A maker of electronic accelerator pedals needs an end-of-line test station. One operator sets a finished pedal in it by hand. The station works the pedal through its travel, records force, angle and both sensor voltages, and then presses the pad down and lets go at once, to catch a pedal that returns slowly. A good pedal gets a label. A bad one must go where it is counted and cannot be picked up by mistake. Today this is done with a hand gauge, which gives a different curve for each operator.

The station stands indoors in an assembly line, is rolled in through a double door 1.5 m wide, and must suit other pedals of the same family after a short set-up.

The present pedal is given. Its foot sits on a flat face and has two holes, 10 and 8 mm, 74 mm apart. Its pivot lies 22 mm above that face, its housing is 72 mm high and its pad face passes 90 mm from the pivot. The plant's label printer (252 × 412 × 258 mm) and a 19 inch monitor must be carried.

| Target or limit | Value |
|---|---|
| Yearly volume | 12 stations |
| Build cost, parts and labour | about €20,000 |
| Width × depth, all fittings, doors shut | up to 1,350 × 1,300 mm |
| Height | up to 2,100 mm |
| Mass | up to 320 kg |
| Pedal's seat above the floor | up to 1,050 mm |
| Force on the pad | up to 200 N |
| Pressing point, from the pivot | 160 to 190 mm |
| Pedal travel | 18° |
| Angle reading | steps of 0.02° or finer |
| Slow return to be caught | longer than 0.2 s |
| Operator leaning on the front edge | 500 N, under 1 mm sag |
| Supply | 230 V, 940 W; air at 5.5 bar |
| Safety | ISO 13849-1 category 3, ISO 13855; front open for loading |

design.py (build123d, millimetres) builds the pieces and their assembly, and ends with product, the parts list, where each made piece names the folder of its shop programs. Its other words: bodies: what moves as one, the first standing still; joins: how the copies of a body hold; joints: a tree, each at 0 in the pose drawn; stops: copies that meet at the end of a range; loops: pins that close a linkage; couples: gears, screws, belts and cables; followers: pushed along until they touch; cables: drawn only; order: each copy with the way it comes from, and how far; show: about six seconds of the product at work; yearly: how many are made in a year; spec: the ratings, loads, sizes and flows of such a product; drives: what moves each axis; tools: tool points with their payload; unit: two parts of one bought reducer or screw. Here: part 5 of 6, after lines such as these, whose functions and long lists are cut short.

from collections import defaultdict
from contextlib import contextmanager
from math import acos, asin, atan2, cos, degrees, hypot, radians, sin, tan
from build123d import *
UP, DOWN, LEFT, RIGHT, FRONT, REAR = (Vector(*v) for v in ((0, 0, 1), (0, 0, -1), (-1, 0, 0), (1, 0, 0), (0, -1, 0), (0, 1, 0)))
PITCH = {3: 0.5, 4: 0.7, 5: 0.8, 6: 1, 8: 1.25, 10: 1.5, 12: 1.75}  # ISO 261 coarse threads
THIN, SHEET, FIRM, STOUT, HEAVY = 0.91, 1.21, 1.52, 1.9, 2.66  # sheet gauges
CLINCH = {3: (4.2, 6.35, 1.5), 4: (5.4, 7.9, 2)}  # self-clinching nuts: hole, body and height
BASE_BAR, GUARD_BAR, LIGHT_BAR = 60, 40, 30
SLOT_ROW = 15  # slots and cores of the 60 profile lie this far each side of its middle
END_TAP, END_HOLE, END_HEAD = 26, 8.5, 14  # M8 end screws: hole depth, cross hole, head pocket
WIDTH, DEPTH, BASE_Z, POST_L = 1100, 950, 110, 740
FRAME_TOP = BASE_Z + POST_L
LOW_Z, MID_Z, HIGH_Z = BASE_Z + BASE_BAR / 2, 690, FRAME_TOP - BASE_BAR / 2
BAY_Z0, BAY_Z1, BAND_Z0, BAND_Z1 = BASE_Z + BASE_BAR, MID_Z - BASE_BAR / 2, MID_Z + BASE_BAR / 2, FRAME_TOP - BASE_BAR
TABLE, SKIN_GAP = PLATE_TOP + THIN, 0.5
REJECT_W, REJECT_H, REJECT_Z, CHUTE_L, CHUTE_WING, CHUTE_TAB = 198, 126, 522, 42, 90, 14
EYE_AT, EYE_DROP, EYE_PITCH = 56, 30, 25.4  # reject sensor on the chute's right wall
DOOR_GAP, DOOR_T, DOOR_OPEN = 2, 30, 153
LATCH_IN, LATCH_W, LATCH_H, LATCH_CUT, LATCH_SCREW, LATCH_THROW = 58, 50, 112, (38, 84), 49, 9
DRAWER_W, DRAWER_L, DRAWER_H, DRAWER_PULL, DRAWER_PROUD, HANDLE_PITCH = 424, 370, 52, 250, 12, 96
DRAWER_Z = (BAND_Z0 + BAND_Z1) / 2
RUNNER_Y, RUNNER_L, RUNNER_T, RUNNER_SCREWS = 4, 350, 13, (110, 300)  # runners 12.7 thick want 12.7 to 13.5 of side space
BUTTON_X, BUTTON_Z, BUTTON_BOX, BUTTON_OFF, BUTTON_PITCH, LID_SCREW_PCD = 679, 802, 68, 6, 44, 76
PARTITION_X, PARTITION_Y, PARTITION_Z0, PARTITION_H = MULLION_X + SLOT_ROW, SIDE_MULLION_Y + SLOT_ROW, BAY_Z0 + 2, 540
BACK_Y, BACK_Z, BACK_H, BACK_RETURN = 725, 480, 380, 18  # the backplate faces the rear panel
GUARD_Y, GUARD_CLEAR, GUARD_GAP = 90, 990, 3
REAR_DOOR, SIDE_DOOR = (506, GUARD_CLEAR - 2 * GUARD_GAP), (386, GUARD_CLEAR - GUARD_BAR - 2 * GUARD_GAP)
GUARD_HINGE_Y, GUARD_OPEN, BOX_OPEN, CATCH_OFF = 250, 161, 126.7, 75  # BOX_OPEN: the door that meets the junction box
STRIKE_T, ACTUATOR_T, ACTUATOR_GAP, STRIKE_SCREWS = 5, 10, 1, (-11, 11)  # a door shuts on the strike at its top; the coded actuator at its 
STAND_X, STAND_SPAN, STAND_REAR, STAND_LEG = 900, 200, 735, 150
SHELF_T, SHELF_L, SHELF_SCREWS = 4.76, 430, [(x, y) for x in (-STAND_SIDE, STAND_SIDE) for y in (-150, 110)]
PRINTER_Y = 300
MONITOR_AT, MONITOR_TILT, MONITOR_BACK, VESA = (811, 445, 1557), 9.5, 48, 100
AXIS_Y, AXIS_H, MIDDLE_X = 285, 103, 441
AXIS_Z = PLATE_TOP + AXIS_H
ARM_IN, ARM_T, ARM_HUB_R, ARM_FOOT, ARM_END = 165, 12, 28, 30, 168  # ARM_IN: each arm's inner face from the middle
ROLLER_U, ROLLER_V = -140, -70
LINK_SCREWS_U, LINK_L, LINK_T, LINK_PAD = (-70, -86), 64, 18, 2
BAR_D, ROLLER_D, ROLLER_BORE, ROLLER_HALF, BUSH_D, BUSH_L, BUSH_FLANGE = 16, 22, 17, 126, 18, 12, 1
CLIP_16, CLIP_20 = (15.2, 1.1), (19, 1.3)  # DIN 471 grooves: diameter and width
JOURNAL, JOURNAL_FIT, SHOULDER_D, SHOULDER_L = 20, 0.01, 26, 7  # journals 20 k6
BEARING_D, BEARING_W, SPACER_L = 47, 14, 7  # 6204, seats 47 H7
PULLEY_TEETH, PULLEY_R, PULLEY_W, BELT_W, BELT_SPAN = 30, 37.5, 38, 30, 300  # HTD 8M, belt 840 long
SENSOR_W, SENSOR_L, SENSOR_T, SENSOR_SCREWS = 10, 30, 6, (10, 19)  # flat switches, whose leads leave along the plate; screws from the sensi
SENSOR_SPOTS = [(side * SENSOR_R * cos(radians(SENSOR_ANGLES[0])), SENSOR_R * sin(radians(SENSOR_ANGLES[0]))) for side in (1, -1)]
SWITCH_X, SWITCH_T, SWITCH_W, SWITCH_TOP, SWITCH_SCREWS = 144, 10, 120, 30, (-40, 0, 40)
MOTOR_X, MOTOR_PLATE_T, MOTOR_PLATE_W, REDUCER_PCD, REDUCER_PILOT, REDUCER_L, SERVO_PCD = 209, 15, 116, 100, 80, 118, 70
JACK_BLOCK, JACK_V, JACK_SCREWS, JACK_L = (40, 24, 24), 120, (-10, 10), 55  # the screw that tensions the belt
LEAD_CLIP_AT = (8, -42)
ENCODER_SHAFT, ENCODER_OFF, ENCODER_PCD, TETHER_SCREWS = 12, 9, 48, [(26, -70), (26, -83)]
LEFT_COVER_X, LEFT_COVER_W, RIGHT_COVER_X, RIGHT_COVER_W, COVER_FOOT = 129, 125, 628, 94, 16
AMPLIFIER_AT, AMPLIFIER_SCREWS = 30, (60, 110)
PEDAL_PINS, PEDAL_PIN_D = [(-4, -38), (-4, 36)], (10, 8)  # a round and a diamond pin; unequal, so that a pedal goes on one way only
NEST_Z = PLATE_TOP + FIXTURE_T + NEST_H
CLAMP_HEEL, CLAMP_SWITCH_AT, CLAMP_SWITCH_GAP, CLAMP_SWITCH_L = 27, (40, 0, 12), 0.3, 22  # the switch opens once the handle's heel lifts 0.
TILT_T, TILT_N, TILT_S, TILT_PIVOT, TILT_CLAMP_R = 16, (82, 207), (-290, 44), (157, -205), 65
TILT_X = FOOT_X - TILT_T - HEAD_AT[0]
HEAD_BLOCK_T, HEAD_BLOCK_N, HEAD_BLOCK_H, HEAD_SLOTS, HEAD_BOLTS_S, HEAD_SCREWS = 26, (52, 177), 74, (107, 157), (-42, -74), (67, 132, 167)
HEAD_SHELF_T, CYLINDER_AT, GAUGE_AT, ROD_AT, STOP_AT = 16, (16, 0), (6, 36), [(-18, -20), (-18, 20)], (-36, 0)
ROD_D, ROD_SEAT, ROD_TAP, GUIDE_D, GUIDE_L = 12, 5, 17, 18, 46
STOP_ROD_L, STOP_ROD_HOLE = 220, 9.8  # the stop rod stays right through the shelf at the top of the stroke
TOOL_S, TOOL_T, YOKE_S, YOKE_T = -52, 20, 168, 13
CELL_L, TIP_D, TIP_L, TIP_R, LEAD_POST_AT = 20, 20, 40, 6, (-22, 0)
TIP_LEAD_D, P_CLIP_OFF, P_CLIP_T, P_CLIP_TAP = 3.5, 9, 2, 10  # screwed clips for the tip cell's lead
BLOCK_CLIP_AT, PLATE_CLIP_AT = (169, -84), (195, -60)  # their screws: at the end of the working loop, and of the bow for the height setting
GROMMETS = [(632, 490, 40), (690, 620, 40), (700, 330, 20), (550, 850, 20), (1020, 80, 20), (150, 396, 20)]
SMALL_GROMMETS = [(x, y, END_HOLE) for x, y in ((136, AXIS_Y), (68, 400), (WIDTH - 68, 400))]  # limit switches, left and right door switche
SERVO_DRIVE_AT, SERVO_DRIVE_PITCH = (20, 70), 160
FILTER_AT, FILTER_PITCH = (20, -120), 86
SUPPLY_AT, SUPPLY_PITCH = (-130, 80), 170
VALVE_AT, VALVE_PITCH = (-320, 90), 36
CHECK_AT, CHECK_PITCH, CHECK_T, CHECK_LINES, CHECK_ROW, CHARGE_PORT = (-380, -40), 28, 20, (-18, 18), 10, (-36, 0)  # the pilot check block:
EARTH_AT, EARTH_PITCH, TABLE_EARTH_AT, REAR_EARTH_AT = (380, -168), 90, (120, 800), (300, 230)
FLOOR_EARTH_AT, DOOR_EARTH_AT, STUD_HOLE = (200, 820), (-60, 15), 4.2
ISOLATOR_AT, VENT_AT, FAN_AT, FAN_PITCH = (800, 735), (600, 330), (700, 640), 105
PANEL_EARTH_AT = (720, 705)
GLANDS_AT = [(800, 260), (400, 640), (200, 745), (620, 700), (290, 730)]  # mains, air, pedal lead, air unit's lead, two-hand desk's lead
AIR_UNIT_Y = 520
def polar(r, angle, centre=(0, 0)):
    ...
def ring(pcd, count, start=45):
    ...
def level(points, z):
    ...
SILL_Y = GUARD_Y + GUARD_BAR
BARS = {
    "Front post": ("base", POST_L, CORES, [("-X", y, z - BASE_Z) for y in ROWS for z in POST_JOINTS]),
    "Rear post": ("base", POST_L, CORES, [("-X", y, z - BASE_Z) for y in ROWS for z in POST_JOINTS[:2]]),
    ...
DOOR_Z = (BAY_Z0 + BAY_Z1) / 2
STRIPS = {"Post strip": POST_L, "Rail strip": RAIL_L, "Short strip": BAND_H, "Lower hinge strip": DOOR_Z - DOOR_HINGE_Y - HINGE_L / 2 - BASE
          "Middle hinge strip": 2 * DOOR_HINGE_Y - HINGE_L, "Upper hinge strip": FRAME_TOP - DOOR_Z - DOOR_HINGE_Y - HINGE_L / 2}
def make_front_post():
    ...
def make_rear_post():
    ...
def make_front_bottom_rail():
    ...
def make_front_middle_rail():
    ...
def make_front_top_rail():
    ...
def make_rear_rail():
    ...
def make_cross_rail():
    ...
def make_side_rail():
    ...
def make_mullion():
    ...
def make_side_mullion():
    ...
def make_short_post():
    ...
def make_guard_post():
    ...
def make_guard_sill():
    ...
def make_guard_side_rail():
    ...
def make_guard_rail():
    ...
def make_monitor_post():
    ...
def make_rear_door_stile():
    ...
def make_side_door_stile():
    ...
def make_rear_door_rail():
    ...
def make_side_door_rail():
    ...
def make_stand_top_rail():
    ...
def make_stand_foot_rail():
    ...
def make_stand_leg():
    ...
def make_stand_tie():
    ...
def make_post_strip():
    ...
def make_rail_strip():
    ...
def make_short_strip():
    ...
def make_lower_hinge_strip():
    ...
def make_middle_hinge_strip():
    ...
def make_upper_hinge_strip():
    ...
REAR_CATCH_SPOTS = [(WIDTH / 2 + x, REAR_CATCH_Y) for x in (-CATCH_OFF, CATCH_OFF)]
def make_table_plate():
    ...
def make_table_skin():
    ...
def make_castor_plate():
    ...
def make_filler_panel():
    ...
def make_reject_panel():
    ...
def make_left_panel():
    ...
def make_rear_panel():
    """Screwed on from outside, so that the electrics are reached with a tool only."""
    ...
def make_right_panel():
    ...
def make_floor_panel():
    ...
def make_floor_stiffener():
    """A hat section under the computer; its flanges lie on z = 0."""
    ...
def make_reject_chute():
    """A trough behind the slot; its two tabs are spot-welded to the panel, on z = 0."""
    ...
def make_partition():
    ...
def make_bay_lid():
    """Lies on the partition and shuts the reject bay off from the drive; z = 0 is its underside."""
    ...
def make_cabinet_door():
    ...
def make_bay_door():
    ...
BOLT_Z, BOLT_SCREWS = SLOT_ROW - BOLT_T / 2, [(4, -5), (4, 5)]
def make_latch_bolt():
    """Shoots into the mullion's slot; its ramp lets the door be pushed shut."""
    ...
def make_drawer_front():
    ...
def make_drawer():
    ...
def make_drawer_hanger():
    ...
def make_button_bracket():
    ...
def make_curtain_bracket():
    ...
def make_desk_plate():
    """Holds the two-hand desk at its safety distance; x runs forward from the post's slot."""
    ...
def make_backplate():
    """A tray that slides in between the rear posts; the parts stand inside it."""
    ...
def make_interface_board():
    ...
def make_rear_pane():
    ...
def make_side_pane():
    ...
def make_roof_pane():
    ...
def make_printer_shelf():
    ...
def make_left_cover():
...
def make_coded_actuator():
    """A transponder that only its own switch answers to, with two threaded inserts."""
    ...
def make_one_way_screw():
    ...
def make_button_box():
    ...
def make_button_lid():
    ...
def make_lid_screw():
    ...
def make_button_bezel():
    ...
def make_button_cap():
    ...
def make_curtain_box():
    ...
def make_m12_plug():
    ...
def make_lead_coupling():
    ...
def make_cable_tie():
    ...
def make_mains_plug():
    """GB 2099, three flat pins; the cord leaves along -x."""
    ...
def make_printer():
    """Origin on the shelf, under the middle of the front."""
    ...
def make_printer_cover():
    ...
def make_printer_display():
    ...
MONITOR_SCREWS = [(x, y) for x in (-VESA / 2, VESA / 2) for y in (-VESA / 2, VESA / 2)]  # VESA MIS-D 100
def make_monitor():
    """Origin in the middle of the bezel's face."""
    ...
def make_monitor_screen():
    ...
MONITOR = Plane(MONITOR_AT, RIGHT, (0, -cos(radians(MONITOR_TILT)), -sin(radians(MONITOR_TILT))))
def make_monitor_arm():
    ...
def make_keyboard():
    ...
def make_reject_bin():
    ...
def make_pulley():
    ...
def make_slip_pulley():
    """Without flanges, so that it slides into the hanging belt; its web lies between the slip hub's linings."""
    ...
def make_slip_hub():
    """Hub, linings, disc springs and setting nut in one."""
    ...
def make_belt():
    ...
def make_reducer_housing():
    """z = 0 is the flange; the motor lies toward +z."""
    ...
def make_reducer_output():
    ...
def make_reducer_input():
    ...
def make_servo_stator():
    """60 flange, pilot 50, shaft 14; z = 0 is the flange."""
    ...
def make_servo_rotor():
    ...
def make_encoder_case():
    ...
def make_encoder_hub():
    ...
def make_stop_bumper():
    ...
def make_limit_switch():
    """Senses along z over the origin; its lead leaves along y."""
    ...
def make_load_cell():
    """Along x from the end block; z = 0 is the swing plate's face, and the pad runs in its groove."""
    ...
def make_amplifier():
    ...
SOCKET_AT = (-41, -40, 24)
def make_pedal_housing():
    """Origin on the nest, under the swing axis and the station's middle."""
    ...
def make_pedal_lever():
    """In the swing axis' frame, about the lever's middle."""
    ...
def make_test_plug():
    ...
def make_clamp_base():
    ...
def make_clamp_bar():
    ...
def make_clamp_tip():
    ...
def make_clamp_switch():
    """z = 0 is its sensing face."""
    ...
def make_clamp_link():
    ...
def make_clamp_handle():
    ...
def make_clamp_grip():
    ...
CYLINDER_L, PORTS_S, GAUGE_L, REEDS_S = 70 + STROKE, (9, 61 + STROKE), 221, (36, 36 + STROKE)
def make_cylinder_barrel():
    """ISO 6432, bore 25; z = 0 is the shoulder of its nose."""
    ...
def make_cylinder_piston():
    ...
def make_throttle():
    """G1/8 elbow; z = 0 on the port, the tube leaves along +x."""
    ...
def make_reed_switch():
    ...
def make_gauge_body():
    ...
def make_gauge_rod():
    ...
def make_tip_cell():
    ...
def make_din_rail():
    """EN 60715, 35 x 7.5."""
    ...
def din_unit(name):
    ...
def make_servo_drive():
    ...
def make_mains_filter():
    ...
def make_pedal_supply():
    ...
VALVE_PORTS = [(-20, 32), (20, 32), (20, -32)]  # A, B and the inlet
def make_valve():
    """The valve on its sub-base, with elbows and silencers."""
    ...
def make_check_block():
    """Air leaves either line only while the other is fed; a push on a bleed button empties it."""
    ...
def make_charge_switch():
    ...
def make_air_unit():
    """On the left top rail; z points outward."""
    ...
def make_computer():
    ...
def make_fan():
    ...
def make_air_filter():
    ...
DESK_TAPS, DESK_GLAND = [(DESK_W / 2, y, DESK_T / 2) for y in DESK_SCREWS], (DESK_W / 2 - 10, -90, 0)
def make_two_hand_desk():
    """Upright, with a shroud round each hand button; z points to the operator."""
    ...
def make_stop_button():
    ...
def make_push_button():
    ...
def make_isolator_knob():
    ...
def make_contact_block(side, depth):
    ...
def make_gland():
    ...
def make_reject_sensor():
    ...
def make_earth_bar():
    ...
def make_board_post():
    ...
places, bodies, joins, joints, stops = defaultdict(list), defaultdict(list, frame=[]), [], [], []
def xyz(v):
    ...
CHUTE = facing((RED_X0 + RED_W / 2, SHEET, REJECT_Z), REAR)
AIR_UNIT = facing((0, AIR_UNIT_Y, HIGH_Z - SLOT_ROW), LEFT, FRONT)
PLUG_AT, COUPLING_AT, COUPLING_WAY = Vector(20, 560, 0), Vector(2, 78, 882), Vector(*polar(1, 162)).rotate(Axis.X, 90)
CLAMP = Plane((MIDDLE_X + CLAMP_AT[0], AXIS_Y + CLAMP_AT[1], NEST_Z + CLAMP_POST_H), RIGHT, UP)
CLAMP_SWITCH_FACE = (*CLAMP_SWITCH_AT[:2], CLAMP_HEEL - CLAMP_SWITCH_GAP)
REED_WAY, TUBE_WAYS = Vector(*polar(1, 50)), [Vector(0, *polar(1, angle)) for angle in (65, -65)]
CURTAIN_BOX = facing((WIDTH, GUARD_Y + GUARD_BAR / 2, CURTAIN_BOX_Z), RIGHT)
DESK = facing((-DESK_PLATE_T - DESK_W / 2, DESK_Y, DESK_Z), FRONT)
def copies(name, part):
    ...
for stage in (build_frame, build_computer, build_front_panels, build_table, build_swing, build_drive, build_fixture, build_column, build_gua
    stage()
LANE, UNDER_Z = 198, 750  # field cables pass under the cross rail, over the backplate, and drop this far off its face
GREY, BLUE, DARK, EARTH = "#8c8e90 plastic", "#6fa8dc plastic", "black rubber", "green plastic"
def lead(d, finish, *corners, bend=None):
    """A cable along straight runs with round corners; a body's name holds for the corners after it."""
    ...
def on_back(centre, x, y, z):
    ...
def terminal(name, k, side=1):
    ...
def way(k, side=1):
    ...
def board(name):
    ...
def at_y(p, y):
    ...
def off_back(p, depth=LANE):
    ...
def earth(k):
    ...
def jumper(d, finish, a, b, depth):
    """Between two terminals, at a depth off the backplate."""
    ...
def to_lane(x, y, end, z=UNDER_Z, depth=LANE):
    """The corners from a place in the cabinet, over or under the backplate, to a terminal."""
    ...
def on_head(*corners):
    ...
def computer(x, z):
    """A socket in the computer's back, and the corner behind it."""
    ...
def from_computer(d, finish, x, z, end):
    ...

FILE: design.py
def wire_mains():
    (y, z), (iy, iz), breaker = GLANDS_AT[0], ISOLATOR_AT, terminal("Residual-current breaker", 1)
    lead(9, DARK, PLUG_AT + (0, 30, 15), (PLUG_AT.X, 660, 15), (-58, 730, 15), (-58, y, 60), (-58, y, z), (42, y, z), (42, iy, iz - 25), bend=33)
    lead(8, DARK, (THIN + 56, iy, iz), (breaker.X - 40, iy, iz), (breaker.X, BACK_Y + 150, iz - 30), off_back(breaker, 150), breaker)
    jumper(7, GREY, terminal("Residual-current breaker", 1, -1), way(0), 108)
    lead(3, EARTH, (40, iy + 25, iz - 20), *to_lane(40, iy + 45, earth(4), iz - 20, 170))
    lead(3, EARTH, (THIN + 1, PANEL_EARTH_AT[0] + 4.5, PANEL_EARTH_AT[1]), *to_lane(24, PANEL_EARTH_AT[0] + 20, earth(3), PANEL_EARTH_AT[1] - 10, 150))
    x, y = TABLE_EARTH_AT
    lead(3, EARTH, (x + 4.5, y, FRAME_TOP - 1), *to_lane(x + 20, y, earth(2), 770, 130))
    x, z = REAR_EARTH_AT
    lead(3, EARTH, (x + 4.5, DEPTH - 1, z), (x + 60, DEPTH - 30, z), (x + 60, 820, z), *to_lane(x - 60, 800, earth(1), z, 140))
    jumper(3, EARTH, way(1, -1), earth(0), 70)
    x, y = FLOOR_EARTH_AT
    lead(3, EARTH, (x + 4.5, y, BAY_Z0 + 1), *to_lane(x + 30, y, earth(5), BAY_Z0 + 25, 100))
    stud = Vector(BASE_BAR + DOOR_GAP + SHEET + 1, DOOR_EARTH_AT[1], DOOR_Z - DOOR_EARTH_AT[0] - 4.5)
    lead(3, EARTH, "cabinet door", stud, stud + (25, 0, -20), stud + (45, 30, -70), "frame", (120, 110, 300), (100, 160, 240), *to_lane(100, 700, earth(6), 240, 85), bend=40)
    jumper(6, GREY, way(2), terminal("Control supply", 0, -1), 138)
    jumper(6, GREY, way(3), on_back(FILTER_AT, 0, -20, 40), 73)
    jumper(6, GREY, on_back(FILTER_AT, 0, 20, 40), terminal("Contactor", 1, -1), 128)
    jumper(6, GREY, terminal("Contactor", 1), on_back(SERVO_DRIVE_AT, -8, 55, 154), 186)
    jumper(6, GREY, way(4), on_back(SUPPLY_AT, 25, -72, 42), 170)
    from_computer(7, DARK, -60, 40, way(5, -1))


def wire_controls():
    safe = terminal("Safety relay", 1, -1)
    for a, b, depth in ((terminal("Control supply", 1), way(6), 143), (way(7), terminal("Safety relay", 0, -1), 133), (way(8), terminal("Signal conditioner", 0, -1), 128), (way(9), board("J1"), 88),
                        (way(10), on_back(SERVO_DRIVE_AT, 13, -24, 152), 176), (safe, terminal("Contactor", 3, -1), 123), (safe, on_back(SERVO_DRIVE_AT, 13, -8, 152), 172), (safe, board("J2"), 143),
                        (safe, way(14), 115), (terminal("Safety relay", 3, -1), way(26), 119), (board("J3"), on_back(VALVE_AT, 60, 0, 50), 110), (board("J3"), on_back(VALVE_AT, -60, 0, 50), 120)):
        jumper(4, BLUE, a, b, depth)
    jumper(4, GREY, on_back(SUPPLY_AT, -25, -62, 42), board("J4"), 73)
    jumper(4, GREY, terminal("Signal conditioner", 1, -1), way(29), 128)
    jumper(4, GREY, on_back(CHECK_AT, *CHARGE_PORT, CHECK_T + 44), way(12, -1), 130)
    from_computer(6, GREY, 60, 60, board("J5"))
    from_computer(6, GREY, 20, 50, board("J7"))
    from_computer(4, GREY, 0, 70, on_back(SUPPLY_AT, 0, -50, 42))
    from_computer(6, GREY, 40, 85, on_back(SERVO_DRIVE_AT, 13, 16, 152))
    from_computer(9, GREY, -30, 80, way(28, -1))
    y, z = FAN_AT
    lead(3, DARK, (WIDTH - THIN - 25, y - 57, z), (1000, y - 57, z), *to_lane(1000, y - 40, way(10, -1), 700))
    (y, z), slot, gland = GLANDS_AT[4], GUARD_Y + GUARD_BAR / 2, DESK.from_local_coords(DESK_GLAND) + REAR * 16  # the desk's lead runs down the floor of the post's outer slot
    lead(5, DARK, gland, at_y(gland, 40), (-8, slot, gland.Z - 20), (-8, slot, gland.Z - 50), (10, slot, gland.Z - 85), (10, slot, TABLE + 90), (-14, slot, TABLE + 50), (-14, slot + 20, 800),
         (-42, y, 780), (-42, y, z), *to_lane(110, y, terminal("Safety relay", 0), z), bend=18)
    motor = MOTOR_X + MOTOR_PLATE_T + REDUCER_L
    for d, finish, x, y, z, plug in ((8, "#d8721c plastic", 100, 10, -37, 5), (6, GREY, 139, 8, -35, -40)):
        start = Vector(motor + x, AXIS_Y + y, AXIS_Z - BELT_SPAN + z)
        lead(d, finish, start, at_y(start, 480), *to_lane(start.X + 40, 640, on_back(SERVO_DRIVE_AT, -8, plug, 154), 700))


def wire_table():
    (cx, cy, _), (mx, my, _), (ex, ey, _), (dx, dy, _), (lx, ly, _), (ax, ay, _) = GROMMETS
    encoder = Vector(ex, AXIS_Y, AXIS_Z) + (0, *polar(40, -60))
    lead(5, GREY, encoder, (ex, ey, AXIS_Z - 78), (ex, ey, 815), (ex, 430, 815), *to_lane(ex, 490, way(27, -1)))
    for k, (u, v) in enumerate(SENSOR_SPOTS):  # over the top of the switch plate and down its outer face
        x, y, end = SMALL_GROMMETS[0][0], AXIS_Y + 1.5 - 3 * k, Vector(SWITCH_X + SWITCH_T + SENSOR_T / 2, AXIS_Y + u, AXIS_Z + v + SENSOR_L - SENSOR_W / 2)
        lead(3, DARK, end, end + UP * 18, (x, end.Y, end.Z + 18), (x, end.Y, TABLE + 65), (x, y, TABLE + 30), (x, y, UNDER_Z + 6 * k), *to_lane(x, 360, on_back(SERVO_DRIVE_AT, 13, 6 * k, 152), UNDER_Z + 6 * k))

    def from_cell(inward):
        """A load cell's lead, with a loop for the radius setting, through its clip to the axis; the loop lies flat by the arm, clear of the clamp's grip."""
        def at(off, u, v):
            return MIDDLE_X - inward * (ARM_IN - off), AXIS_Y + u, AXIS_Z + v
        u, v = LEAD_CLIP_AT
        return ["crossbar", at(10, LINK_U + LINK_L, ROLLER_V), at(10, -36, ROLLER_V), "arm", at(9.5, u + 18, v - 16), at(7, u + 42, v - 20), at(5, u + 42, v - 48), at(5, u, v - 48), at(5, u, v + 20), at(15, 8, 2), "frame", at(20, 45, 0), at(24, 80, -45)]

    lead(3, DARK, *from_cell(1), (MIDDLE_X - ARM_IN - 5, ay + 10, TABLE + 50), (220, ay, TABLE + 65), (LEFT_COVER_X + AMPLIFIER_AT + 21, ay, TABLE + 65), bend=40)
    lead(3, DARK, *from_cell(-1), (600, 410, TABLE + 40), (cx - 11, cy + 6, TABLE + 40), (cx - 11, cy + 6, 772), (ax + 4, cy + 6, 772), (ax + 4, ay, 790), (ax + 4, ay, TABLE + 40), bend=40)
    lead(5, GREY, (ax - 2, ay, TABLE + 40), *to_lane(ax - 2, ay, way(13, -1), UNDER_Z + 14))
    switch = CLAMP.from_local_coords(CLAMP_SWITCH_FACE) + DOWN * CLAMP_SWITCH_L
    lead(3, DARK, switch, (switch.X, switch.Y, NEST_Z + 6), (switch.X - 4, 350, NEST_Z + 6), (534, 400, TABLE + 34), (600, 416, TABLE + 20), (cx - 6, cy + 12, TABLE + 28),
         *to_lane(cx - 6, cy + 12, way(11, -1), UNDER_Z + 2), bend=30)
    reach, z = (SIDE_DOOR[0] + GUARD_GAP + 1 - CATCH_OFF), TABLE + GUARD_BAR / 2 + CATCH_REACH
    for (gx, gy, _), x, depth in zip(SMALL_GROMMETS[1:], (GUARD_BAR + 8, WIDTH - GUARD_BAR - 8), (150, 160)):  # each side's two doors in series
        lead(4, DARK, (x, DEPTH - GUARD_BAR - reach - 21, z), (x, SILL_Y + reach + 21, z))
        lead(4, DARK, (x, SILL_Y + reach - 21, z), (x, gy, z), (gx, gy, TABLE + 24), *to_lane(gx, gy, terminal("Safety relay", 3), 760, depth), bend=14)
    for side, (x, y) in zip((-1, 1), REAR_CATCH_SPOTS):
        relay, gx = terminal("Safety relay", int(side > 0)), dx + 3 * side
        lead(4, DARK, (x - 23 * side, y, TABLE + 16), (gx - 8 * -side, y, TABLE + 16), (gx, dy, TABLE + 20), (gx, dy, 720 + 4 * side), (relay.X, BACK_Y + 143, 720 + 4 * side), off_back(relay, 143), relay)
    plug = CURTAIN_BOX.from_local_coords((-25, 5, 14))
    lead(5, DARK, plug, plug + DOWN * 36, (1070, ly, TABLE + 22), (lx, ly, TABLE + 22), (lx, ly, 770), *to_lane(lx, 600, terminal("Safety relay", 1), 770, 168))
    z = HIGH_Z + SLOT_ROW
    lead(5, GREY, (BUTTON_X, -BUTTON_OFF - BUTTON_BOX / 2 + 11, z), (BUTTON_X, 420, z), *to_lane(BUTTON_X, 490, way(15, -1), UNDER_Z - 8, 178))
    eye, hole = CHUTE.from_local_coords((REJECT_W / 2 + SHEET + 5.5, EYE_DROP, EYE_AT + 6)), Vector(PARTITION_X, BASE_BAR + 60, PARTITION_Z0 + PARTITION_H - 60)
    lead(3, DARK, eye, at_y(eye, hole.Y), (900, hole.Y, 560), (800, hole.Y, hole.Z), hole + LEFT * 45, (hole.X - 45, 480, hole.Z), *to_lane(hole.X - 45, 620, way(25, -1), 705), bend=40)
    y, z = GLANDS_AT[3]
    lead(4, GREY, (-20, AIR_UNIT_Y + 50, 787), (-20, 595, 787), (-50, y, 750), (-50, y, z), *to_lane(110, y, way(14, -1), z), bend=14)
    floor = DRAWER_Z - DRAWER_H / 2 + SHEET
    lead(3, DARK, "drawer", (WIDTH / 2, 168, floor + 8), (WIDTH / 2, 240, floor + 8), (WIDTH / 2, 300, DRAWER_Z), (WIDTH / 2, 400, DRAWER_Z), (WIDTH / 2, 400, 450),
         "frame", (600, 500, 450), (600, 500, 720), (600, 650, 720), (600, 650, BAY_Z0 + 180), *computer(70, 180), bend=45)
    # Monitor and printer
    back = [MONITOR.from_local_coords((x, -150, -12)) for x in (-105, 45)]
    lead(5, DARK, back[0], (706, 486, 1380), (700, 495, 1250), (689, 520, 1130), (672, 560, 960), (mx - 8, my, 900), (mx - 8, my, 640), (560, 660, 480), (520, 660, BAY_Z0 + 150), *computer(20, 150), bend=300)
    lead(6, DARK, back[1], (838, 486, 1378), (735, 490, 1352), (712, 495, 1220), (694, 520, 1130), (678, 560, 965), (mx, my - 8, 905), *to_lane(mx, my - 8, way(4, -1), UNDER_Z - 20), bend=300)
    shelf = TABLE + 2 * LIGHT_BAR + STAND_LEG + SHELF_T
    for d, x, gx, gy, z, end in ((6, 840, mx + 8, my, 930, to_lane(mx + 8, my, way(3, -1), UNDER_Z - 30)), (5, 900, mx, my + 8, 960, [(mx, my + 8, 600), (580, 675, 460), (540, 675, BAY_Z0 + 130), *computer(45, 130)])):
        lead(d, DARK, (x, PRINTER_Y + 412, shelf + 60), (x, 790, shelf + 60), (x, 790, z - 40), (730, 770, z - 40), (gx, gy + 60, z), (gx, gy, z), *end, bend=45)


def wire_head():
    x, y, _ = GROMMETS[0]
    (gy, gz), (*outlets, inlet) = GLANDS_AT[1], [on_back(VALVE_AT, *port, 30) for port in VALVE_PORTS]
    outlet = AIR_UNIT.from_local_coords((40, -38, 26))
    lead(8, "#3a4a58 plastic", outlet, at_y(outlet, 440), (-52, gy, 700), (-52, gy, gz), (100, gy, gz), *to_lane(100, 560, inlet, 712, 150), bend=28)

    def hanging(dx, dy):
        """Down the right of the column, in one bundle."""
        return [(618 + dx, 410 + dy, 1260), (632 + dx, 449 + dy, 1106), (x + dx, y + dy, 960)]

    loops = [[(472, 281, 1415), (522, 310, 1440), (568, 345, 1398), (594, 380, 1330)], [(493, 270, 1465), (542, 315, 1423), (590, 358, 1353)]]
    for k, (s, out, loop) in enumerate(zip(PORTS_S, TUBE_WAYS, loops)):
        port, dx = Vector(CYLINDER_AT[0] + 24, CYLINDER_AT[1], s) + out * 21, 7 * k - 4
        fed, checked = (on_back(CHECK_AT, CHECK_LINES[k], row, CHECK_T + 14) for row in (CHECK_ROW, -CHECK_ROW))
        jumper(6, BLUE, outlets[k], fed, 85)
        lead(6, BLUE, "shelf", *on_head(port, port + out * 22), "frame", *loop, *hanging(dx, -7), *to_lane(x + dx, y - 7, checked, UNDER_Z + 8 * k, 110), bend=200)
    lead(5, BLUE, "shelf", *on_head((GAUGE_AT[0] + 32, GAUGE_AT[1], GAUGE_L - 8), (62, 40, GAUGE_L - 8), (66, 50, 140)), "frame", (542, 323, 1430), (595, 362, 1360), *hanging(7, 0), *to_lane(x + 7, y, way(24, -1), UNDER_Z + 20), bend=200)
    for k, s in enumerate(REEDS_S):
        reed = Vector(*CYLINDER_AT, s) + REED_WAY * 21
        lead(3, GREY, "shelf", *on_head(reed, reed + (12, 12, 0), (62, 30, 80 + 25 * k)), "frame", (540, 320 + 4 * k, 1419), (588, 363 + 4 * k, 1348), *hanging(4 * k - 6, 1), *to_lane(x + 4 * k - 6, y + 1, way(22 + k, -1), UNDER_Z + 26), bend=200)
    # The tip cell's lead: a working loop from the post to the clip on the head block, long enough for the whole stroke and too short to hang down to the roller
    s, first, second = TOOL_S - TOOL_T - CELL_L / 2, Vector(TILT_X - HEAD_BLOCK_T - P_CLIP_R, *BLOCK_CLIP_AT) + UP * P_CLIP_OFF, Vector(TILT_X + TILT_T + P_CLIP_R, *PLATE_CLIP_AT) + UP * P_CLIP_OFF
    lead(TIP_LEAD_D, DARK, "slide", *on_head((-10, 0, s), (-48, 0, s), (-68, 12, s + 4), (-64, 50, s + 20)), "shelf", *on_head((0, 105, s + 20), at_y(first, 140), first, at_y(first, 235)),
         "head", *on_head(at_y(second, 235), second, at_y(second, 172), (165, 172, second.Z + 12)), "frame", (612, 440, 1310),
         *hanging(0, 8), *to_lane(x, y + 8, terminal("Signal conditioner", 0), UNDER_Z - 14, 158), bend=200)


def wire_pedal():
    plug, (y, z) = Vector(MIDDLE_X, AXIS_Y, NEST_Z) + SOCKET_AT + DOWN * 36, GLANDS_AT[2]
    knot, low = (70, 62, TABLE + 5), TABLE + 3  # the lead passes under the parked roller, which would lift it if it lay on top
    lead(5, "#a9c4d8 plastic", plug, plug + DOWN * 42, (392, 205, TABLE + 27), (394, 176, TABLE + 27), (410, 163, low), (398, 95, low), (360, 40, low), (290, 45, TABLE + 10), (200, 50, TABLE + 34), (110, 58, TABLE + 22), knot, bend=200)
    lead(5, DARK, knot, (48, 68, TABLE + 20), COUPLING_AT - COUPLING_WAY * 14, COUPLING_AT, bend=200)
    end = COUPLING_AT + COUPLING_WAY * 40
    lead(5, DARK, end, end + COUPLING_WAY * 22, (-50, 140, 872), (-42, y, 800), (-42, y, z), (100, y, z), (100, 600, 715), *to_lane(560, 680, board("J6"), 715), bend=22)


for loom in (wire_mains, wire_controls, wire_table, wire_head, wire_pedal):
    loom()

if __name__ == "__main__":
    assembly = Compound(children=[
        *copies("Front bottom rail", make_front_bottom_rail()),  # Front bottom rail
        *copies("Mullion", make_mullion()),  # Mullion
        *copies("Cap screw M8x40", make_cap_screw(8, 40)),  # Cap screw M8x40
        *copies("Front middle rail", make_front_middle_rail()),  # Front middle rail
        *copies("Short post", make_short_post()),  # Short post
        *copies("Front top rail", make_front_top_rail()),  # Front top rail
        *copies("Front post", make_front_post()),  # Front post
        *copies("Side rail", make_side_rail()),  # Side rail
        *copies("Button screw M8x20", make_button_screw(8, 20)),  # Button screw M8x20
        *copies("Rear post", make_rear_post()),  # Rear post
        *copies("Rear rail", make_rear_rail()),  # Rear rail
        *copies("Hammer nut", make_hammer_nut()),  # Hammer nut
        *copies("Spring nut", make_hammer_nut(BASE_BAR)),  # Spring nut
        *copies("Corner bracket", make_corner_bracket()),  # Corner bracket
        *copies("Cap screw M6x12", make_cap_screw(6, 12)),  # Cap screw M6x12
        *copies("Side mullion", make_side_mullion()),  # Side mullion
        *copies("Floor panel", make_floor_panel()),  # Floor panel
        *copies("Floor stiffener", make_floor_stiffener()),  # Floor stiffener
        *copies("Clinch nut M4", make_clinch_nut(4)),  # Clinch nut M4
        *copies("Button screw M6x8", make_button_screw(6, 8)),  # Button screw M6x8
        *copies("Partition", make_partition()),  # Partition
        *copies("Sheet grommet", make_grommet(20, panel_t=SHEET)),  # Sheet grommet

        *copies("Bay lid", make_bay_lid()),  # Bay lid
        *copies("Cross rail", make_cross_rail()),  # Cross rail
        *copies("Castor plate", make_castor_plate()),  # Castor plate
        *copies("Countersunk screw M8x25", make_countersunk_screw(8, 25)),  # Countersunk screw M8x25
        *copies("Castor", make_castor_body()),  # Castor
        *copies("Castor wheel", make_castor_wheel()),  # Castor wheel
        *copies("Castor foot", make_castor_foot()),  # Castor foot
        *copies("Post strip", make_post_strip()),  # Post strip
        *copies("Lower hinge strip", make_lower_hinge_strip()),  # Lower hinge strip
        *copies("Middle hinge strip", make_middle_hinge_strip()),  # Middle hinge strip
        *copies("Upper hinge strip", make_upper_hinge_strip()),  # Upper hinge strip
        *copies("Short strip", make_short_strip()),  # Short strip
        *copies("Rail strip", make_rail_strip()),  # Rail strip
        *copies("Computer", make_computer()),  # Computer
        *copies("Button screw M4x6", make_button_screw(4, 6)),  # Button screw M4x6
        *copies("Filler panel", make_filler_panel()),  # Filler panel
        *copies("Reject panel", make_reject_panel()),  # Reject panel
        *copies("Reject chute", make_reject_chute()),  # Reject chute
        *copies("Reject sensor", make_reject_sensor()),  # Reject sensor
        *copies("Button screw M3x10", make_button_screw(3, 10)),  # Button screw M3x10
        *copies("Reject bin", make_reject_bin()),  # Reject bin
        *copies("Table plate", make_table_plate()),  # Table plate
        *copies("Drawer hanger", make_drawer_hanger()),  # Drawer hanger
        *copies("Button screw M6x10", make_button_screw(6, 10)),  # Button screw M6x10
        *copies("Countersunk screw M6x16", make_countersunk_screw(6, 16)),  # Countersunk screw M6x16
        *copies("Table skin", make_table_skin()),  # Table skin
        *copies("Round pin 8", make_locating_pin(8)),  # Round pin 8
        *copies("Diamond pin 8", make_locating_pin(8, diamond=True)),  # Diamond pin 8
        *copies("Dowel 8x20", make_dowel(8, 20)),  # Dowel 8x20
        *copies("Grommet 40", make_grommet(40)),  # Grommet 40
        *copies("Grommet 20", make_grommet(20)),  # Grommet 20
        *copies("Earth lug", make_ring(4.3, 9, 1)),  # Earth lug
        *copies("Button screw M4x8", make_button_screw(4, 8)),  # Button screw M4x8
        *copies("Crossbar", make_crossbar()),  # Crossbar
        *copies("Roller", make_roller()),  # Roller
        *copies("Roller bush", make_flanged_bush(BAR_D + 0.08, BUSH_D + 0.04, BUSH_L, 21.5, BUSH_FLANGE)),  # Roller bush
        *copies("Circlip 16", make_circlip(CLIP_16, 20)),  # Circlip 16
        *copies("End block", make_end_block()),  # End block
        *copies("Lock screw M6x16", make_cap_screw(6, 16)),  # Lock screw M6x16
        *copies("Load cell", make_load_cell()),  # Load cell
        *copies("Cap screw M5x40", make_cap_screw(5, 40)),  # Cap screw M5x40
        *copies("Swing plate", make_swing_plate()),  # Swing plate
        *copies("Washer M6", make_ring(6.4, 12, 1.6)),  # Washer M6
        *copies("Button screw M6x25, thread lock", make_button_screw(6, 25)),  # Button screw M6x25, thread lock
        *copies("Drive shaft", make_drive_shaft()),  # Drive shaft
        *copies("Cap screw M6x20", make_cap_screw(6, 20)),  # Cap screw M6x20
        *copies("Pedestal", make_pedestal()),  # Pedestal
        *copies("Bearing inner ring", make_ring(JOURNAL, 28.6, BEARING_W)),  # Bearing inner ring
        *copies("Bearing outer ring", make_ring(28.7, BEARING_D, BEARING_W)),  # Bearing outer ring
        *copies("Bearing spacer", make_bearing_spacer()),  # Bearing spacer
        *copies("Shaft spacer", make_shaft_spacer()),  # Shaft spacer
        *copies("Bearing cap", make_bearing_cap()),  # Bearing cap
        *copies("Countersunk screw M3x12", make_countersunk_screw(3, 12)),  # Countersunk screw M3x12
        *copies("Encoder shaft", make_encoder_shaft()),  # Encoder shaft
        *copies("Circlip 20", make_circlip(CLIP_20, 23.4)),  # Circlip 20
        *copies("Encoder spacer", make_ring(4.3, 8, ENCODER_OFF)),  # Encoder spacer
        *copies("Encoder hub", make_encoder_hub()),  # Encoder hub
        *copies("Encoder", make_encoder_case()),  # Encoder
        *copies("Encoder bracket", make_encoder_bracket()),  # Encoder bracket
        *copies("Button screw M3x6", make_button_screw(3, 6)),  # Button screw M3x6
        *copies("Button screw M4x20", make_button_screw(4, 20)),  # Button screw M4x20
        *copies("Key", make_key()),  # Key
        *copies("Pulley", make_pulley()),  # Pulley
        *copies("Stop flag", make_stop_flag()),  # Stop flag
        *copies("End washer", make_ring(9, 28, 3)),  # End washer
        *copies("Cap screw M8x20, thread lock", make_cap_screw(8, 20)),  # Cap screw M8x20, thread lock
        *copies("Lead clip", make_lead_clip()),  # Lead clip
        *copies("Cap screw M8x25", make_cap_screw(8, 25)),  # Cap screw M8x25
        *copies("Motor hanger", make_motor_hanger()),  # Motor hanger
        *copies("Cap screw M8x65", make_cap_screw(8, 65)),  # Cap screw M8x65
        *copies("Reducer output", make_reducer_output()),  # Reducer output
        *copies("Reducer input", make_reducer_input()),  # Reducer input
        *copies("Servo rotor", make_servo_rotor()),  # Servo rotor
        *copies("Reducer", make_reducer_housing()),  # Reducer
        *copies("Servo motor", make_servo_stator()),  # Servo motor
        *copies("Cap screw M4x12", make_cap_screw(4, 12)),  # Cap screw M4x12
        *copies("Cap screw M5x16", make_cap_screw(5, 16)),  # Cap screw M5x16
        *copies("Motor plate", make_motor_plate()),  # Motor plate
        *copies("Cap screw M6x25", make_cap_screw(6, 25)),  # Cap screw M6x25
        *copies("Jack screw", make_hex_screw(8, 13, 5.3, JACK_L)),  # Jack screw
        *copies("Nut M8", make_nut(8, 13, 6.8)),  # Nut M8
        *copies("Jack block", make_jack_block()),  # Jack block
        *copies("Washer M8", make_ring(8.4, 16, 1.6)),  # Washer M8
        *copies("Cap screw M8x35", make_cap_screw(8, 35)),  # Cap screw M8x35
        *copies("Belt", make_belt()),  # Belt
        *copies("Slip hub", make_slip_hub()),  # Slip hub
        *copies("Slip pulley", make_slip_pulley()),  # Slip pulley
        *copies("Switch plate", make_switch_plate()),  # Switch plate
        *copies("Stop bumper", make_stop_bumper()),  # Stop bumper
        *copies("Limit switch", make_limit_switch()),  # Limit switch
        *copies("Washer M3", make_ring(3.2, 7, 0.5)),  # Washer M3
        *copies("Switch nut", make_nut(5, 8, 2.7)),  # Switch nut
        *copies("Cap screw M5x20", make_cap_screw(5, 20)),  # Cap screw M5x20
        *copies("Belt guard", make_belt_guard()),  # Belt guard
        *copies("Small grommet", make_grommet(END_HOLE, 0.9)),  # Small grommet
        *copies("Left cover", make_left_cover()),  # Left cover
        *copies("Left cover end", make_left_cover_end()),  # Left cover end
        *copies("Left cover cheek", make_left_cover_cheek()),  # Left cover cheek
        *copies("Load cell amplifier", make_amplifier()),  # Load cell amplifier
        *copies("Right cover", make_right_cover()),  # Right cover
        *copies("Right cover end", make_right_cover_end()),  # Right cover end
        *copies("Fixture plate", make_fixture_plate()),  # Fixture plate
        *copies("Nest", make_nest()),  # Nest
        *copies("Round pin 10", make_locating_pin(PEDAL_PIN_D[0])),  # Round pin 10
        *copies("Cap screw M6x30", make_cap_screw(6, 30)),  # Cap screw M6x30
        *copies("Clamp post", make_clamp_post()),  # Clamp post
        *copies("Cap screw M6x55", make_cap_screw(6, 55)),  # Cap screw M6x55
        *copies("Cap screw M8x20", make_cap_screw(8, 20)),  # Cap screw M8x20
        *copies("Pedal lever", make_pedal_lever()),  # Pedal lever
        *copies("Pedal housing", make_pedal_housing()),  # Pedal housing
        *copies("Test plug", make_test_plug()),  # Test plug
        *copies("Clamp base", make_clamp_base()),  # Clamp base
        *copies("Clamp bar", make_clamp_bar()),  # Clamp bar
        *copies("Clamp tip", make_clamp_tip()),  # Clamp tip
        *copies("Clamp link", make_clamp_link()),  # Clamp link
        *copies("Clamp handle", make_clamp_handle()),  # Clamp handle
        *copies("Clamp grip", make_clamp_grip()),  # Clamp grip
        *copies("Clamp switch", make_clamp_switch()),  # Clamp switch
        *copies("Button screw M4x10", make_button_screw(4, 10)),  # Button screw M4x10
        *copies("Column", make_column()),  # Column
        *copies("Column top", make_column_top()),  # Column top
        *copies("Slotted foot", make_slotted_foot()),  # Slotted foot
        *copies("Upright", make_upright()),  # Upright
        *copies("Cap screw M8x30", make_cap_screw(8, 30)),  # Cap screw M8x30
        *copies("Cap screw M6x35", make_cap_screw(6, 35)),  # Cap screw M6x35
        *copies("Tilting plate", make_tilting_plate()),  # Tilting plate
        *copies("Washer M10", make_ring(10.5, 20, 2)),  # Washer M10
        *copies("Cap screw M10x35, thread lock", make_cap_screw(10, 35)),  # Cap screw M10x35, thread lock
        *copies("Cap screw M10x35", make_cap_screw(10, 35)),  # Cap screw M10x35
        *copies("Cylinder shelf", make_cylinder_shelf()),  # Cylinder shelf
        *copies("Cylinder", make_cylinder_barrel()),  # Cylinder
        *copies("Cylinder piston", make_cylinder_piston()),  # Cylinder piston
        *copies("Nose nut", make_nut(22, 27, 6)),  # Nose nut
        *copies("Guide bush", make_flanged_bush(ROD_D + 0.05, GUIDE_D + 0.04, GUIDE_L, 22, 4)),  # Guide bush
        *copies("Stroke gauge", make_gauge_body()),  # Stroke gauge
        *copies("Stroke gauge rod", make_gauge_rod()),  # Stroke gauge rod
        *copies("Rod nut", make_nut(10, 16, 5)),  # Rod nut
        *copies("Tool plate", make_tool_plate()),  # Tool plate
        *copies("Guide rod", make_guide_rod()),  # Guide rod
        *copies("Rod yoke", make_rod_yoke()),  # Rod yoke
        *copies("Stop rod", make_stop_rod()),  # Stop rod
        *copies("Black nut M8", make_nut(8, 13, 6.8)),  # Black nut M8
        *copies("Button screw M6x20", make_button_screw(6, 20)),  # Button screw M6x20
        *copies("Tip load cell", make_tip_cell()),  # Tip load cell
        *copies("Press tip", make_press_tip()),  # Press tip
        *copies("Lead post", make_lead_post()),  # Lead post
        *copies("Reed switch", make_reed_switch()),  # Reed switch
        *copies("Throttle", make_throttle()),  # Throttle
        *copies("Head block", make_head_block()),  # Head block
        *copies("P-clip", make_p_clip()),  # P-clip
        *copies("Cable tie", make_cable_tie()),  # Cable tie
        *copies("Guard post", make_guard_post()),  # Guard post
        *copies("Guard sill", make_guard_sill()),  # Guard sill
        *copies("Guard side rail", make_guard_side_rail()),  # Guard side rail
        *copies("Cap screw M8x45", make_cap_screw(8, 45)),  # Cap screw M8x45
        *copies("Monitor post", make_monitor_post()),  # Monitor post
        *copies("Guard rail", make_guard_rail()),  # Guard rail
        *copies("Roof pane", make_roof_pane()),  # Roof pane
        *copies("Button screw M6x12", make_button_screw(6, 12)),  # Button screw M6x12
        *copies("Monitor arm", make_monitor_arm()),  # Monitor arm
        *copies("Monitor", make_monitor()),  # Monitor
        *copies("Monitor screen", make_monitor_screen()),  # Monitor screen
        *copies("Curtain bracket", make_curtain_bracket()),  # Curtain bracket
        *copies("Curtain junction box", make_curtain_box()),  # Curtain junction box
        *copies("Curtain plug", make_m12_plug()),  # Curtain plug
        *copies("Curtain nut", make_hammer_nut(GUARD_BAR)),  # Curtain nut
        *copies("Desk plate", make_desk_plate()),  # Desk plate
        *copies("Button screw M6x16", make_button_screw(6, 16)),  # Button screw M6x16
        *copies("Two-hand desk", make_two_hand_desk()),  # Two-hand desk
        *copies("Hand button", make_push_button()),  # Hand button
        *copies("Emergency stop", make_stop_button()),  # Emergency stop
        *copies("Reset button", make_push_button()),  # Reset button
        *copies("Brake button", make_push_button()),  # Brake button
        *copies("Door switch", make_table_catch()),  # Door switch
        *copies("Cap screw M6x16", make_cap_screw(6, 16)),  # Cap screw M6x16
        *copies("Door catch", make_rail_catch()),  # Door catch
        *copies("Catch holder", make_catch_holder()),  # Catch holder
        *copies("Side door switch", make_rail_switch()),  # Side door switch
        *copies("Stand foot rail", make_stand_foot_rail()),  # Stand foot rail
        *copies("Stand leg", make_stand_leg()),  # Stand leg
        *copies("Stand top rail", make_stand_top_rail()),  # Stand top rail
        *copies("End cap", make_end_cap()),  # End cap
        *copies("Stand tie", make_stand_tie()),  # Stand tie
        *copies("Printer shelf", make_printer_shelf()),  # Printer shelf
        *copies("Label printer", make_printer()),  # Label printer
        *copies("Printer cover", make_printer_cover()),  # Printer cover
        *copies("Printer display", make_printer_display()),  # Printer display
        *copies("Rear door stile", make_rear_door_stile()),  # Rear door stile
        *copies("Rear door rail", make_rear_door_rail()),  # Rear door rail
        *copies("Rear pane", make_rear_pane()),  # Rear pane
        *copies("Door knob", make_door_knob()),  # Door knob
        *copies("Strike", make_strike()),  # Strike
        *copies("Coded actuator", make_coded_actuator()),  # Coded actuator
        *copies("One-way screw", make_one_way_screw()),  # One-way screw
        *copies("Guard hinge leaf", make_door_leaf(GUARD_HINGE[1])),  # Guard hinge leaf
        *copies("Guard hinge", make_frame_leaf(GUARD_HINGE[0])),  # Guard hinge
        *copies("Side door stile", make_side_door_stile()),  # Side door stile
        *copies("Side door rail", make_side_door_rail()),  # Side door rail
        *copies("Side pane", make_side_pane()),  # Side pane
        *copies("Drawer", make_drawer()),  # Drawer
        *copies("Drawer front", make_drawer_front()),  # Drawer front
        *copies("Bow handle", make_bow_handle()),  # Bow handle
        *copies("Button screw M5x10", make_button_screw(5, 10)),  # Button screw M5x10
        *copies("Runner slide", make_runner_slide()),  # Runner slide
        *copies("Runner", make_runner_channel()),  # Runner
        *copies("Keyboard", make_keyboard()),  # Keyboard
        *copies("Right panel", make_right_panel()),  # Right panel
        *copies("Fan", make_fan()),  # Fan
        *copies("Left panel", make_left_panel()),  # Left panel
        *copies("Isolator knob", make_isolator_knob()),  # Isolator knob
        *copies("Isolator", make_contact_block(50, 56)),  # Isolator
        *copies("Cable gland", make_gland()),  # Cable gland
        *copies("Gland nut", make_nut(16, 22, 5)),  # Gland nut
        *copies("Nut M4", make_nut(4, 7, 3.2)),  # Nut M4
        *copies("Air filter", make_air_filter()),  # Air filter
        *copies("Air unit", make_air_unit()),  # Air unit
        *copies("Mains plug", make_mains_plug()),  # Mains plug
        *copies("Lead coupling", make_lead_coupling()),  # Lead coupling
        *copies("Backplate", make_backplate()),  # Backplate
        *copies("Clinch nut M3", make_clinch_nut(3)),  # Clinch nut M3
        *copies("DIN rail", make_din_rail()),  # DIN rail
        *copies("Residual-current breaker", din_unit("Residual-current breaker")),  # Residual-current breaker
        *copies("Contactor", din_unit("Contactor")),  # Contactor
        *copies("Safety relay", din_unit("Safety relay")),  # Safety relay
        *copies("Control supply", din_unit("Control supply")),  # Control supply
        *copies("Signal conditioner", din_unit("Signal conditioner")),  # Signal conditioner
        *copies("Terminal strip", din_unit("Terminal strip")),  # Terminal strip
        *copies("Servo drive", make_servo_drive()),  # Servo drive
        *copies("Mains filter", make_mains_filter()),  # Mains filter
        *copies("Pedal supply", make_pedal_supply()),  # Pedal supply
        *copies("Valve", make_valve()),  # Valve
        *copies("Cap screw M4x25", make_cap_screw(4, 25)),  # Cap screw M4x25
        *copies("Pilot check block", make_check_block()),  # Pilot check block
        *copies("Pre-charge switch", make_charge_switch()),  # Pre-charge switch
        *copies("Earth bar", make_earth_bar()),  # Earth bar
        *copies("Button screw M4x12", make_button_screw(4, 12)),  # Button screw M4x12
        *copies("Board post", make_board_post()),  # Board post
        *copies("Interface board", make_interface_board()),  # Interface board
        *copies("Rear panel", make_rear_panel()),  # Rear panel
        *copies("Button bracket", make_button_bracket()),  # Button bracket
        *copies("Cable sleeve", make_flanged_bush(5.5, 8, BASE_BAR + 4, 14, BUTTON_OFF - STOUT)),  # Cable sleeve
        *copies("Button box", make_button_box()),  # Button box
        *copies("Button box lid", make_button_lid()),  # Button box lid
        *copies("Button bezel", make_button_bezel()),  # Button bezel
        *copies("Start button", make_button_cap()),  # Start button
        *copies("Lid screw", make_lid_screw()),  # Lid screw
        *copies("Door buffer", make_door_buffer()),  # Door buffer
        *copies("Cabinet door", make_cabinet_door()),  # Cabinet door
        *copies("Clinch stud", make_clinch_stud()),  # Clinch stud
        *copies("Latch slide", make_latch_slide()),  # Latch slide
        *copies("Latch lock", make_latch_lock()),  # Latch lock
        *copies("Latch", make_latch_case()),  # Latch
        *copies("Latch bolt", make_latch_bolt()),  # Latch bolt
        *copies("Button screw M3x16", make_button_screw(3, 16)),  # Button screw M3x16
        *copies("Cabinet hinge leaf", make_door_leaf(DOOR_HINGE[1])),  # Cabinet hinge leaf
        *copies("Cabinet hinge", make_frame_leaf(DOOR_HINGE[0])),  # Cabinet hinge
        *copies("Nut M6", make_nut(6, 10, 5.2)),  # Nut M6
        *copies("Bay door", make_bay_door()),  # Bay door
    ])


def female(d, a, b, pitch=None):
    return {"male": False, "d": d, "pitch": pitch or PITCH[d], "from": xyz(Vector(a)), "to": xyz(Vector(b))}


def male(d, z0, z1, pitch=None):
    return {**female(d, (0, 0, z0), (0, 0, z1), pitch), "male": True}


def tapped(d, points, way, depth, pitch=None):
    return [female(d, p, Vector(p) + way * depth, pitch) for p in points]


def made(material, finish, *names, **more):
    return {name: {"folder": name.lower().replace(" ", "_"), "material": material, "finish": finish, **more} for name in names}


def bought(sold_as, finish, material, grams, threads=None, **more):
    return {"bought": sold_as, "finish": finish, "material": material, "grams": grams, **({"threads": threads} if threads else {}), **more}


CREAM, RED, BLACK = "#cfcab8 paint", "#8a1418 paint", "black plastic"
CASTOR, CATCH, LATCH, RUNNER = "levelling castor, wheel 60, stem M12, 250 kg", "magnetic door catch for profiles, 40 N", "flush sliding door latch with return spring and key lock", "ball-bearing drawer runner 35 x 350 with hold-in detent"
GUARD_LEAF, CABINET_LEAF = "die-cast profile hinge 40/30", "die-cast cabinet hinge 50 x 54"
PRINTER, SCREEN, START = "industrial label printer 4 inch, 220 V 90 W", "19 inch monitor, 220 V 20 W", "one-way button box with 22 mm green push button, make and break contact, 24 V"
REDUCER, SERVO = "planetary reducer, 90 frame, 50:1, 110 N m", "AC servo motor 400 W, 1.27 N m, 3000 rpm, with 17-bit encoder and 24 V brake 1.3 N m"
ENCODER, TOGGLE, PEDAL = "hollow-shaft encoder 58 mm, 10000 lines, with clamp ring", "horizontal toggle clamp, 0.9 kN, with polyurethane tip 95 Shore A and sensor bracket", "electronic accelerator pedal with return spring and two Hall sensors"
CYLINDER, GAUGE = "air cylinder ISO 6432, bore 25, stroke 125, rod extended by 16, magnetic piston, 5.5 bar", "linear potentiometer, 150 mm, 5 V"
SLIP_UNIT = "toothed pulley HTD 8M, 30 teeth, no flanges, on a friction slip hub set to 60 N m, bore 20 with keyway"
DESK_UNIT = "two-hand control desk ISO 13851, 24 V: two shrouded buttons with make and break contacts, emergency stop with two break contacts, two push buttons"
STANDARDS = {"Cap": "ISO4762", "Button": "ISO7380", "Countersunk": "ISO10642", "Lock": "ISO4762"}

pieces = {
    **made("aluminium 6063-T6", "aluminium", *BARS),
    **made("PVC", BLACK, *STRIPS, flexible=True),
    **made("mild steel S235", "zinc steel", "Table plate", "Castor plate", "Stop flag"),
    **made("stainless steel 304", "chrome", "Table skin"),
    **made("stainless steel 304", "stainless steel", "Left cover", "Left cover end", "Left cover cheek", "Right cover", "Right cover end", "Encoder bracket", "Curtain bracket"),
    **made("steel DC01", CREAM, "Filler panel", "Left panel", "Rear panel", "Right panel", "Floor panel", "Floor stiffener", "Partition", "Bay lid", "Cabinet door", "Drawer front", "Drawer"),
    **made("steel DC01", RED, "Reject panel", "Reject chute", "Bay door"),
    **made("steel DC01", "black paint", "Button bracket"),
    **made("galvanised steel DX51D", "zinc steel", "Backplate", "Drawer hanger", "Belt guard"),
    **made("acrylic", "clear", "Rear pane", "Side pane", "Roof pane"),
    **made("aluminium 6061-T6", "black paint", "Printer shelf"),
    **made("aluminium 6061-T6", "aluminium", "Pedestal", "Bearing cap", "Bearing spacer", "Swing plate", "End block", "Roller", "Switch plate", "Motor plate", "Motor hanger", "Jack block", "Latch bolt", "Fixture plate", "Nest", "Clamp post",
           "Column", "Column top", "Slotted foot", "Upright", "Tilting plate", "Head block", "Cylinder shelf", "Tool plate", "Rod yoke", "Desk plate"),
    **made("steel C45", "blackened steel", "Drive shaft", "Encoder shaft", "Shaft spacer"),
    **made("hardened shaft steel", "steel", "Crossbar", "Guide rod"),
    **made("acetal (POM)", "#d9d5cc plastic", "Press tip"),
    **made("FR4", "green plastic", "Interface board"),
    **{name: {"bought": f"{STANDARDS[name.split()[0]]} {name.split()[2].rstrip(',')}", "finish": "blackened steel" if "lock" in name.lower() else "stainless steel"} for name in places if " screw M" in name},  # blackened: class 10.9 or 12.9
    **{f"Washer M{d}": {"bought": f"ISO7089 M{d}"} for d in (3, 6, 8, 10)},
    **{f"Nut M{d}": {"bought": f"ISO4032 M{d}"} for d in (4, 6, 8)},
    **{f"Clinch nut M{d}": bought(f"self-clinching nut M{d}", "zinc steel", "steel", 0.5, [female(d, (0, 0, -1.2), (0, 0, high))]) for d, (_, _, high) in CLINCH.items()},
    "Black nut M8": {"bought": "ISO4032 M8", "finish": "blackened steel"},
    "Stop rod": {"bought": f"ROD M8x{STOP_ROD_L}", "finish": "blackened steel"},
    "Jack screw": {"bought": f"ISO4017 M8x{JACK_L}"},
    "Rod nut": {"bought": "ISO4035 M10x1.25"},
    "Switch nut": {"bought": "ISO4035 M5x0.5"},
    "Dowel 8x20": {"bought": "ISO2338 8x20"},
    "Bearing inner ring": {"bought": "BEARING 6204"},
    "Bearing outer ring": {"bought": "BEARING 6204"},
    "Hammer nut": bought("hammer nut M6, slot 8", "zinc steel", "steel", 3, [female(6, (0, 0, NUT_Z[0]), (0, 0, NUT_Z[1]))]),
    "Spring nut": bought("hammer nut M6 with holding spring, slot 8, 9 deep", "zinc steel", "steel", 3, [female(6, (0, 0, NUT_Z[0]), (0, 0, NUT_Z[1]))]),
    "Curtain nut": bought("hammer nut M6 with spring clip, slot 8, 13 deep", "#4f7fa8 paint", "steel", 3, [female(6, (0, 0, NUT_Z[0]), (0, 0, NUT_Z[1]))]),
    **{f"Round pin {d}": bought(f"hardened locating pin, round head {d} with bullet nose, shank 6", "steel", "steel", d / 1.6) for d in PEDAL_PIN_D},
    "Diamond pin 8": bought("hardened locating pin, diamond head 8 with bullet nose, shank 6", "steel", "steel", 4),
    "Clinch stud": bought("flush-head self-clinching stud M4x10", "zinc steel", "steel", 1, [male(4, SHEET, 10)]),
    "Lead post": bought("cable holder post with clamp knob, stud M5", "#8f8a82 paint", "aluminium", 15, [male(5, 0, -8)]),
    "Corner bracket": bought("die-cast corner bracket 28 x 35", "aluminium", "aluminium", 22),
    "End cap": bought("profile end cap 30 x 30 with ribbed peg", BLACK, "PA6", 3),
    "Grommet 40": bought("grommet for a 40 hole in 9 plate", "black rubber", "rubber EPDM", 6),
    "Grommet 20": bought("grommet for a 20 hole in 9 plate", "black rubber", "rubber EPDM", 3),
    "Small grommet": bought("grommet for an 8.5 hole in 9 plate", "black rubber", "rubber EPDM", 0.5),
    "Cable sleeve": bought("flanged cable sleeve 8 x 64", BLACK, "PA6", 2),
    "Lead clip": bought("self-adhesive cable clip 3", BLACK, "PA6", 1),
    "P-clip": bought("P-clip for a 3.5 cable, M4 fixing", BLACK, "PA6", 1),
    "Door buffer": bought("door buffer 30 x 14, hard nylon, for an M6 screw", BLACK, "PA6", 9),
    "Cable tie": bought("cable tie 4.8 x 150", BLACK, "PA6", 1, flexible=True),
    "Sheet grommet": bought("grommet for a 20 hole in sheet", "black rubber", "rubber EPDM", 1.5),
    "Castor": bought(CASTOR, "#e4ded0 paint", "aluminium", 620, [male(12, 0, 14)]),
    "Castor wheel": bought(CASTOR, BLACK, "PA6", 110),
    "Castor foot": bought(CASTOR, "#b9b2a0 plastic", "PA6", 150),
    "Guard hinge": bought(GUARD_LEAF, "zinc steel", "zinc", 55),
    "Guard hinge leaf": bought(GUARD_LEAF, "zinc steel", "zinc", 45),
    "Cabinet hinge": bought(CABINET_LEAF, "chrome", "zinc", 48),
    "Cabinet hinge leaf": bought(CABINET_LEAF, "chrome", "zinc", 42),
    "Latch": bought(LATCH, "#5c605c paint", "zinc", 140, tapped(4, [(0, y, 0) for y in (-LATCH_SCREW, LATCH_SCREW)], DOWN, 5)),
    "Latch slide": bought(LATCH, BLACK, "PA6-GF30", 28, tapped(3, level(BOLT_SCREWS, BOLT_Z), DOWN, 10)),
    "Latch lock": bought(LATCH, "chrome", "zinc", 14),
    "Runner": bought(RUNNER, "zinc steel", "steel", 190, tapped(4, [(0, y, 0) for y in RUNNER_SCREWS], RIGHT, 4.2)),
    "Runner slide": bought(RUNNER, "zinc steel", "steel", 140, tapped(4, [(RUNNER_T, y, 0) for y in RUNNER_SCREWS], LEFT, 7)),
    "Bow handle": bought("bow handle 96", "aluminium", "aluminium", 42, tapped(5, [(x, 0, 0) for x in (-HANDLE_PITCH / 2, HANDLE_PITCH / 2)], UP, 12)),
    "Door knob": bought("knob 25 with stud M6", BLACK, "PA6", 12, [male(6, 0, -7)]),
    "Door catch": bought(CATCH, BLACK, "PA6", 30),
    "Catch holder": bought(CATCH, "aluminium", "aluminium", 7),
    "Door switch": bought("RFID safety switch ISO 14119 type 4, individually coded, two channels, 24 V", BLACK, "PA6", 45),
    "Side door switch": bought("RFID safety switch ISO 14119 type 4 with holder for profiles, individually coded, two channels, 24 V", BLACK, "PA6", 48),
    "Strike": bought("strike plate for a magnetic catch, tapped M4", "blackened steel", "steel", 24, tapped(4, STRIKE_TAPS, UP, STRIKE_T)),
    "Coded actuator": bought("coded RFID actuator for a safety switch, with two inserts M4", BLACK, "PBT-GF30", 12, tapped(4, STRIKE_TAPS, UP, ACTUATOR_T)),
    "One-way screw": bought("one-way safety screw M4x30", "stainless steel", "stainless steel", 3, [male(4, 0, -30)]),
    "Button box": bought(START, BLACK, "ABS", 55, tapped(4, [(x, 0, 0) for x in (-BUTTON_PITCH / 2, BUTTON_PITCH / 2)], UP, 8)),
    "Button box lid": bought(START, "#dcd8d2 plastic", "ABS", 35),
    "Button bezel": bought(START, "chrome", "zinc", 45),
    "Start button": bought(START, "#3f9a96 plastic", "PC", 3),
    "Lid screw": bought(START, "zinc steel", "steel", 0.3),
    "Curtain junction box": bought("sensor junction box M12, 24 V", "#e8e8e4 plastic", "PBT-GF30", 90, tapped(12, [(-12, 30, 14)], RIGHT, 10, 1)),
    "Curtain plug": bought("angled plug M12", "dark grey plastic", "PA6", 18, [male(12, 0, -9, 1)]),
    "Lead coupling": bought("in-line plug M12, 6 poles", "steel", "brass", 30),
    "Mains plug": bought("mains plug with earth, 250 V 10 A", BLACK, "PVC", 45),
    "Label printer": bought(PRINTER, "#3a3a3c plastic", "ABS", 8500),
    "Printer cover": bought(PRINTER, "#47474a paint", "steel", 2000),
    "Printer display": bought(PRINTER, "#55705a plastic", "glass", 10),
    "Monitor": bought(SCREEN, BLACK, "ABS", 2100, tapped(4, level(MONITOR_SCREWS, -MONITOR_BACK), UP, 10)),
    "Monitor screen": bought(SCREEN, "#222226 plastic", "glass", 300),
    "Monitor arm": bought("monitor wall arm, VESA 100", "black paint", "aluminium", 850),
    "Keyboard": bought("USB keyboard with touch pad", BLACK, "ABS", 450),
    "Reject bin": bought("stacking box 340 x 320 x 130", "#a9b3ae plastic", "PP", 650),
    "Pulley": bought("toothed pulley HTD 8M, 30 teeth, bore 20 with keyway, pin hole 8", "aluminium", "aluminium", 400),
    "Slip pulley": bought(SLIP_UNIT, "aluminium", "aluminium", 170),
    "Slip hub": bought(SLIP_UNIT, "blackened steel", "steel", 520),
    "Belt": bought("high-power toothed belt HTD 840-8M-30, aramid cords, 2.4 kN", "black rubber", "rubber CR", 140),
    "Key": bought("parallel key DIN 6885 A 6x6x36", "steel", "steel", 10),
    "End washer": bought("shaft end washer 9 x 28 x 3", "zinc steel", "steel", 13),
    "Circlip 16": bought("circlip DIN 471 16x1", "blackened steel", "spring steel", 1, flexible=True),
    "Circlip 20": bought("circlip DIN 471 20x1.2", "blackened steel", "spring steel", 1.3, flexible=True),
    "Roller bush": bought("flanged polymer bush 16 x 18 x 12", "dark grey plastic", "PA6", 1),
    "Guide bush": bought("flanged graphite-bronze bush 12 x 18 x 50", "#4a4238 paint", "phosphor bronze", 62),
    "Reducer": bought(REDUCER, "black paint", "steel", 2700, tapped(6, level(ring(REDUCER_PCD, 4), 0), UP, 16) + tapped(5, level(ring(SERVO_PCD, 4), REDUCER_L), DOWN, 14)),
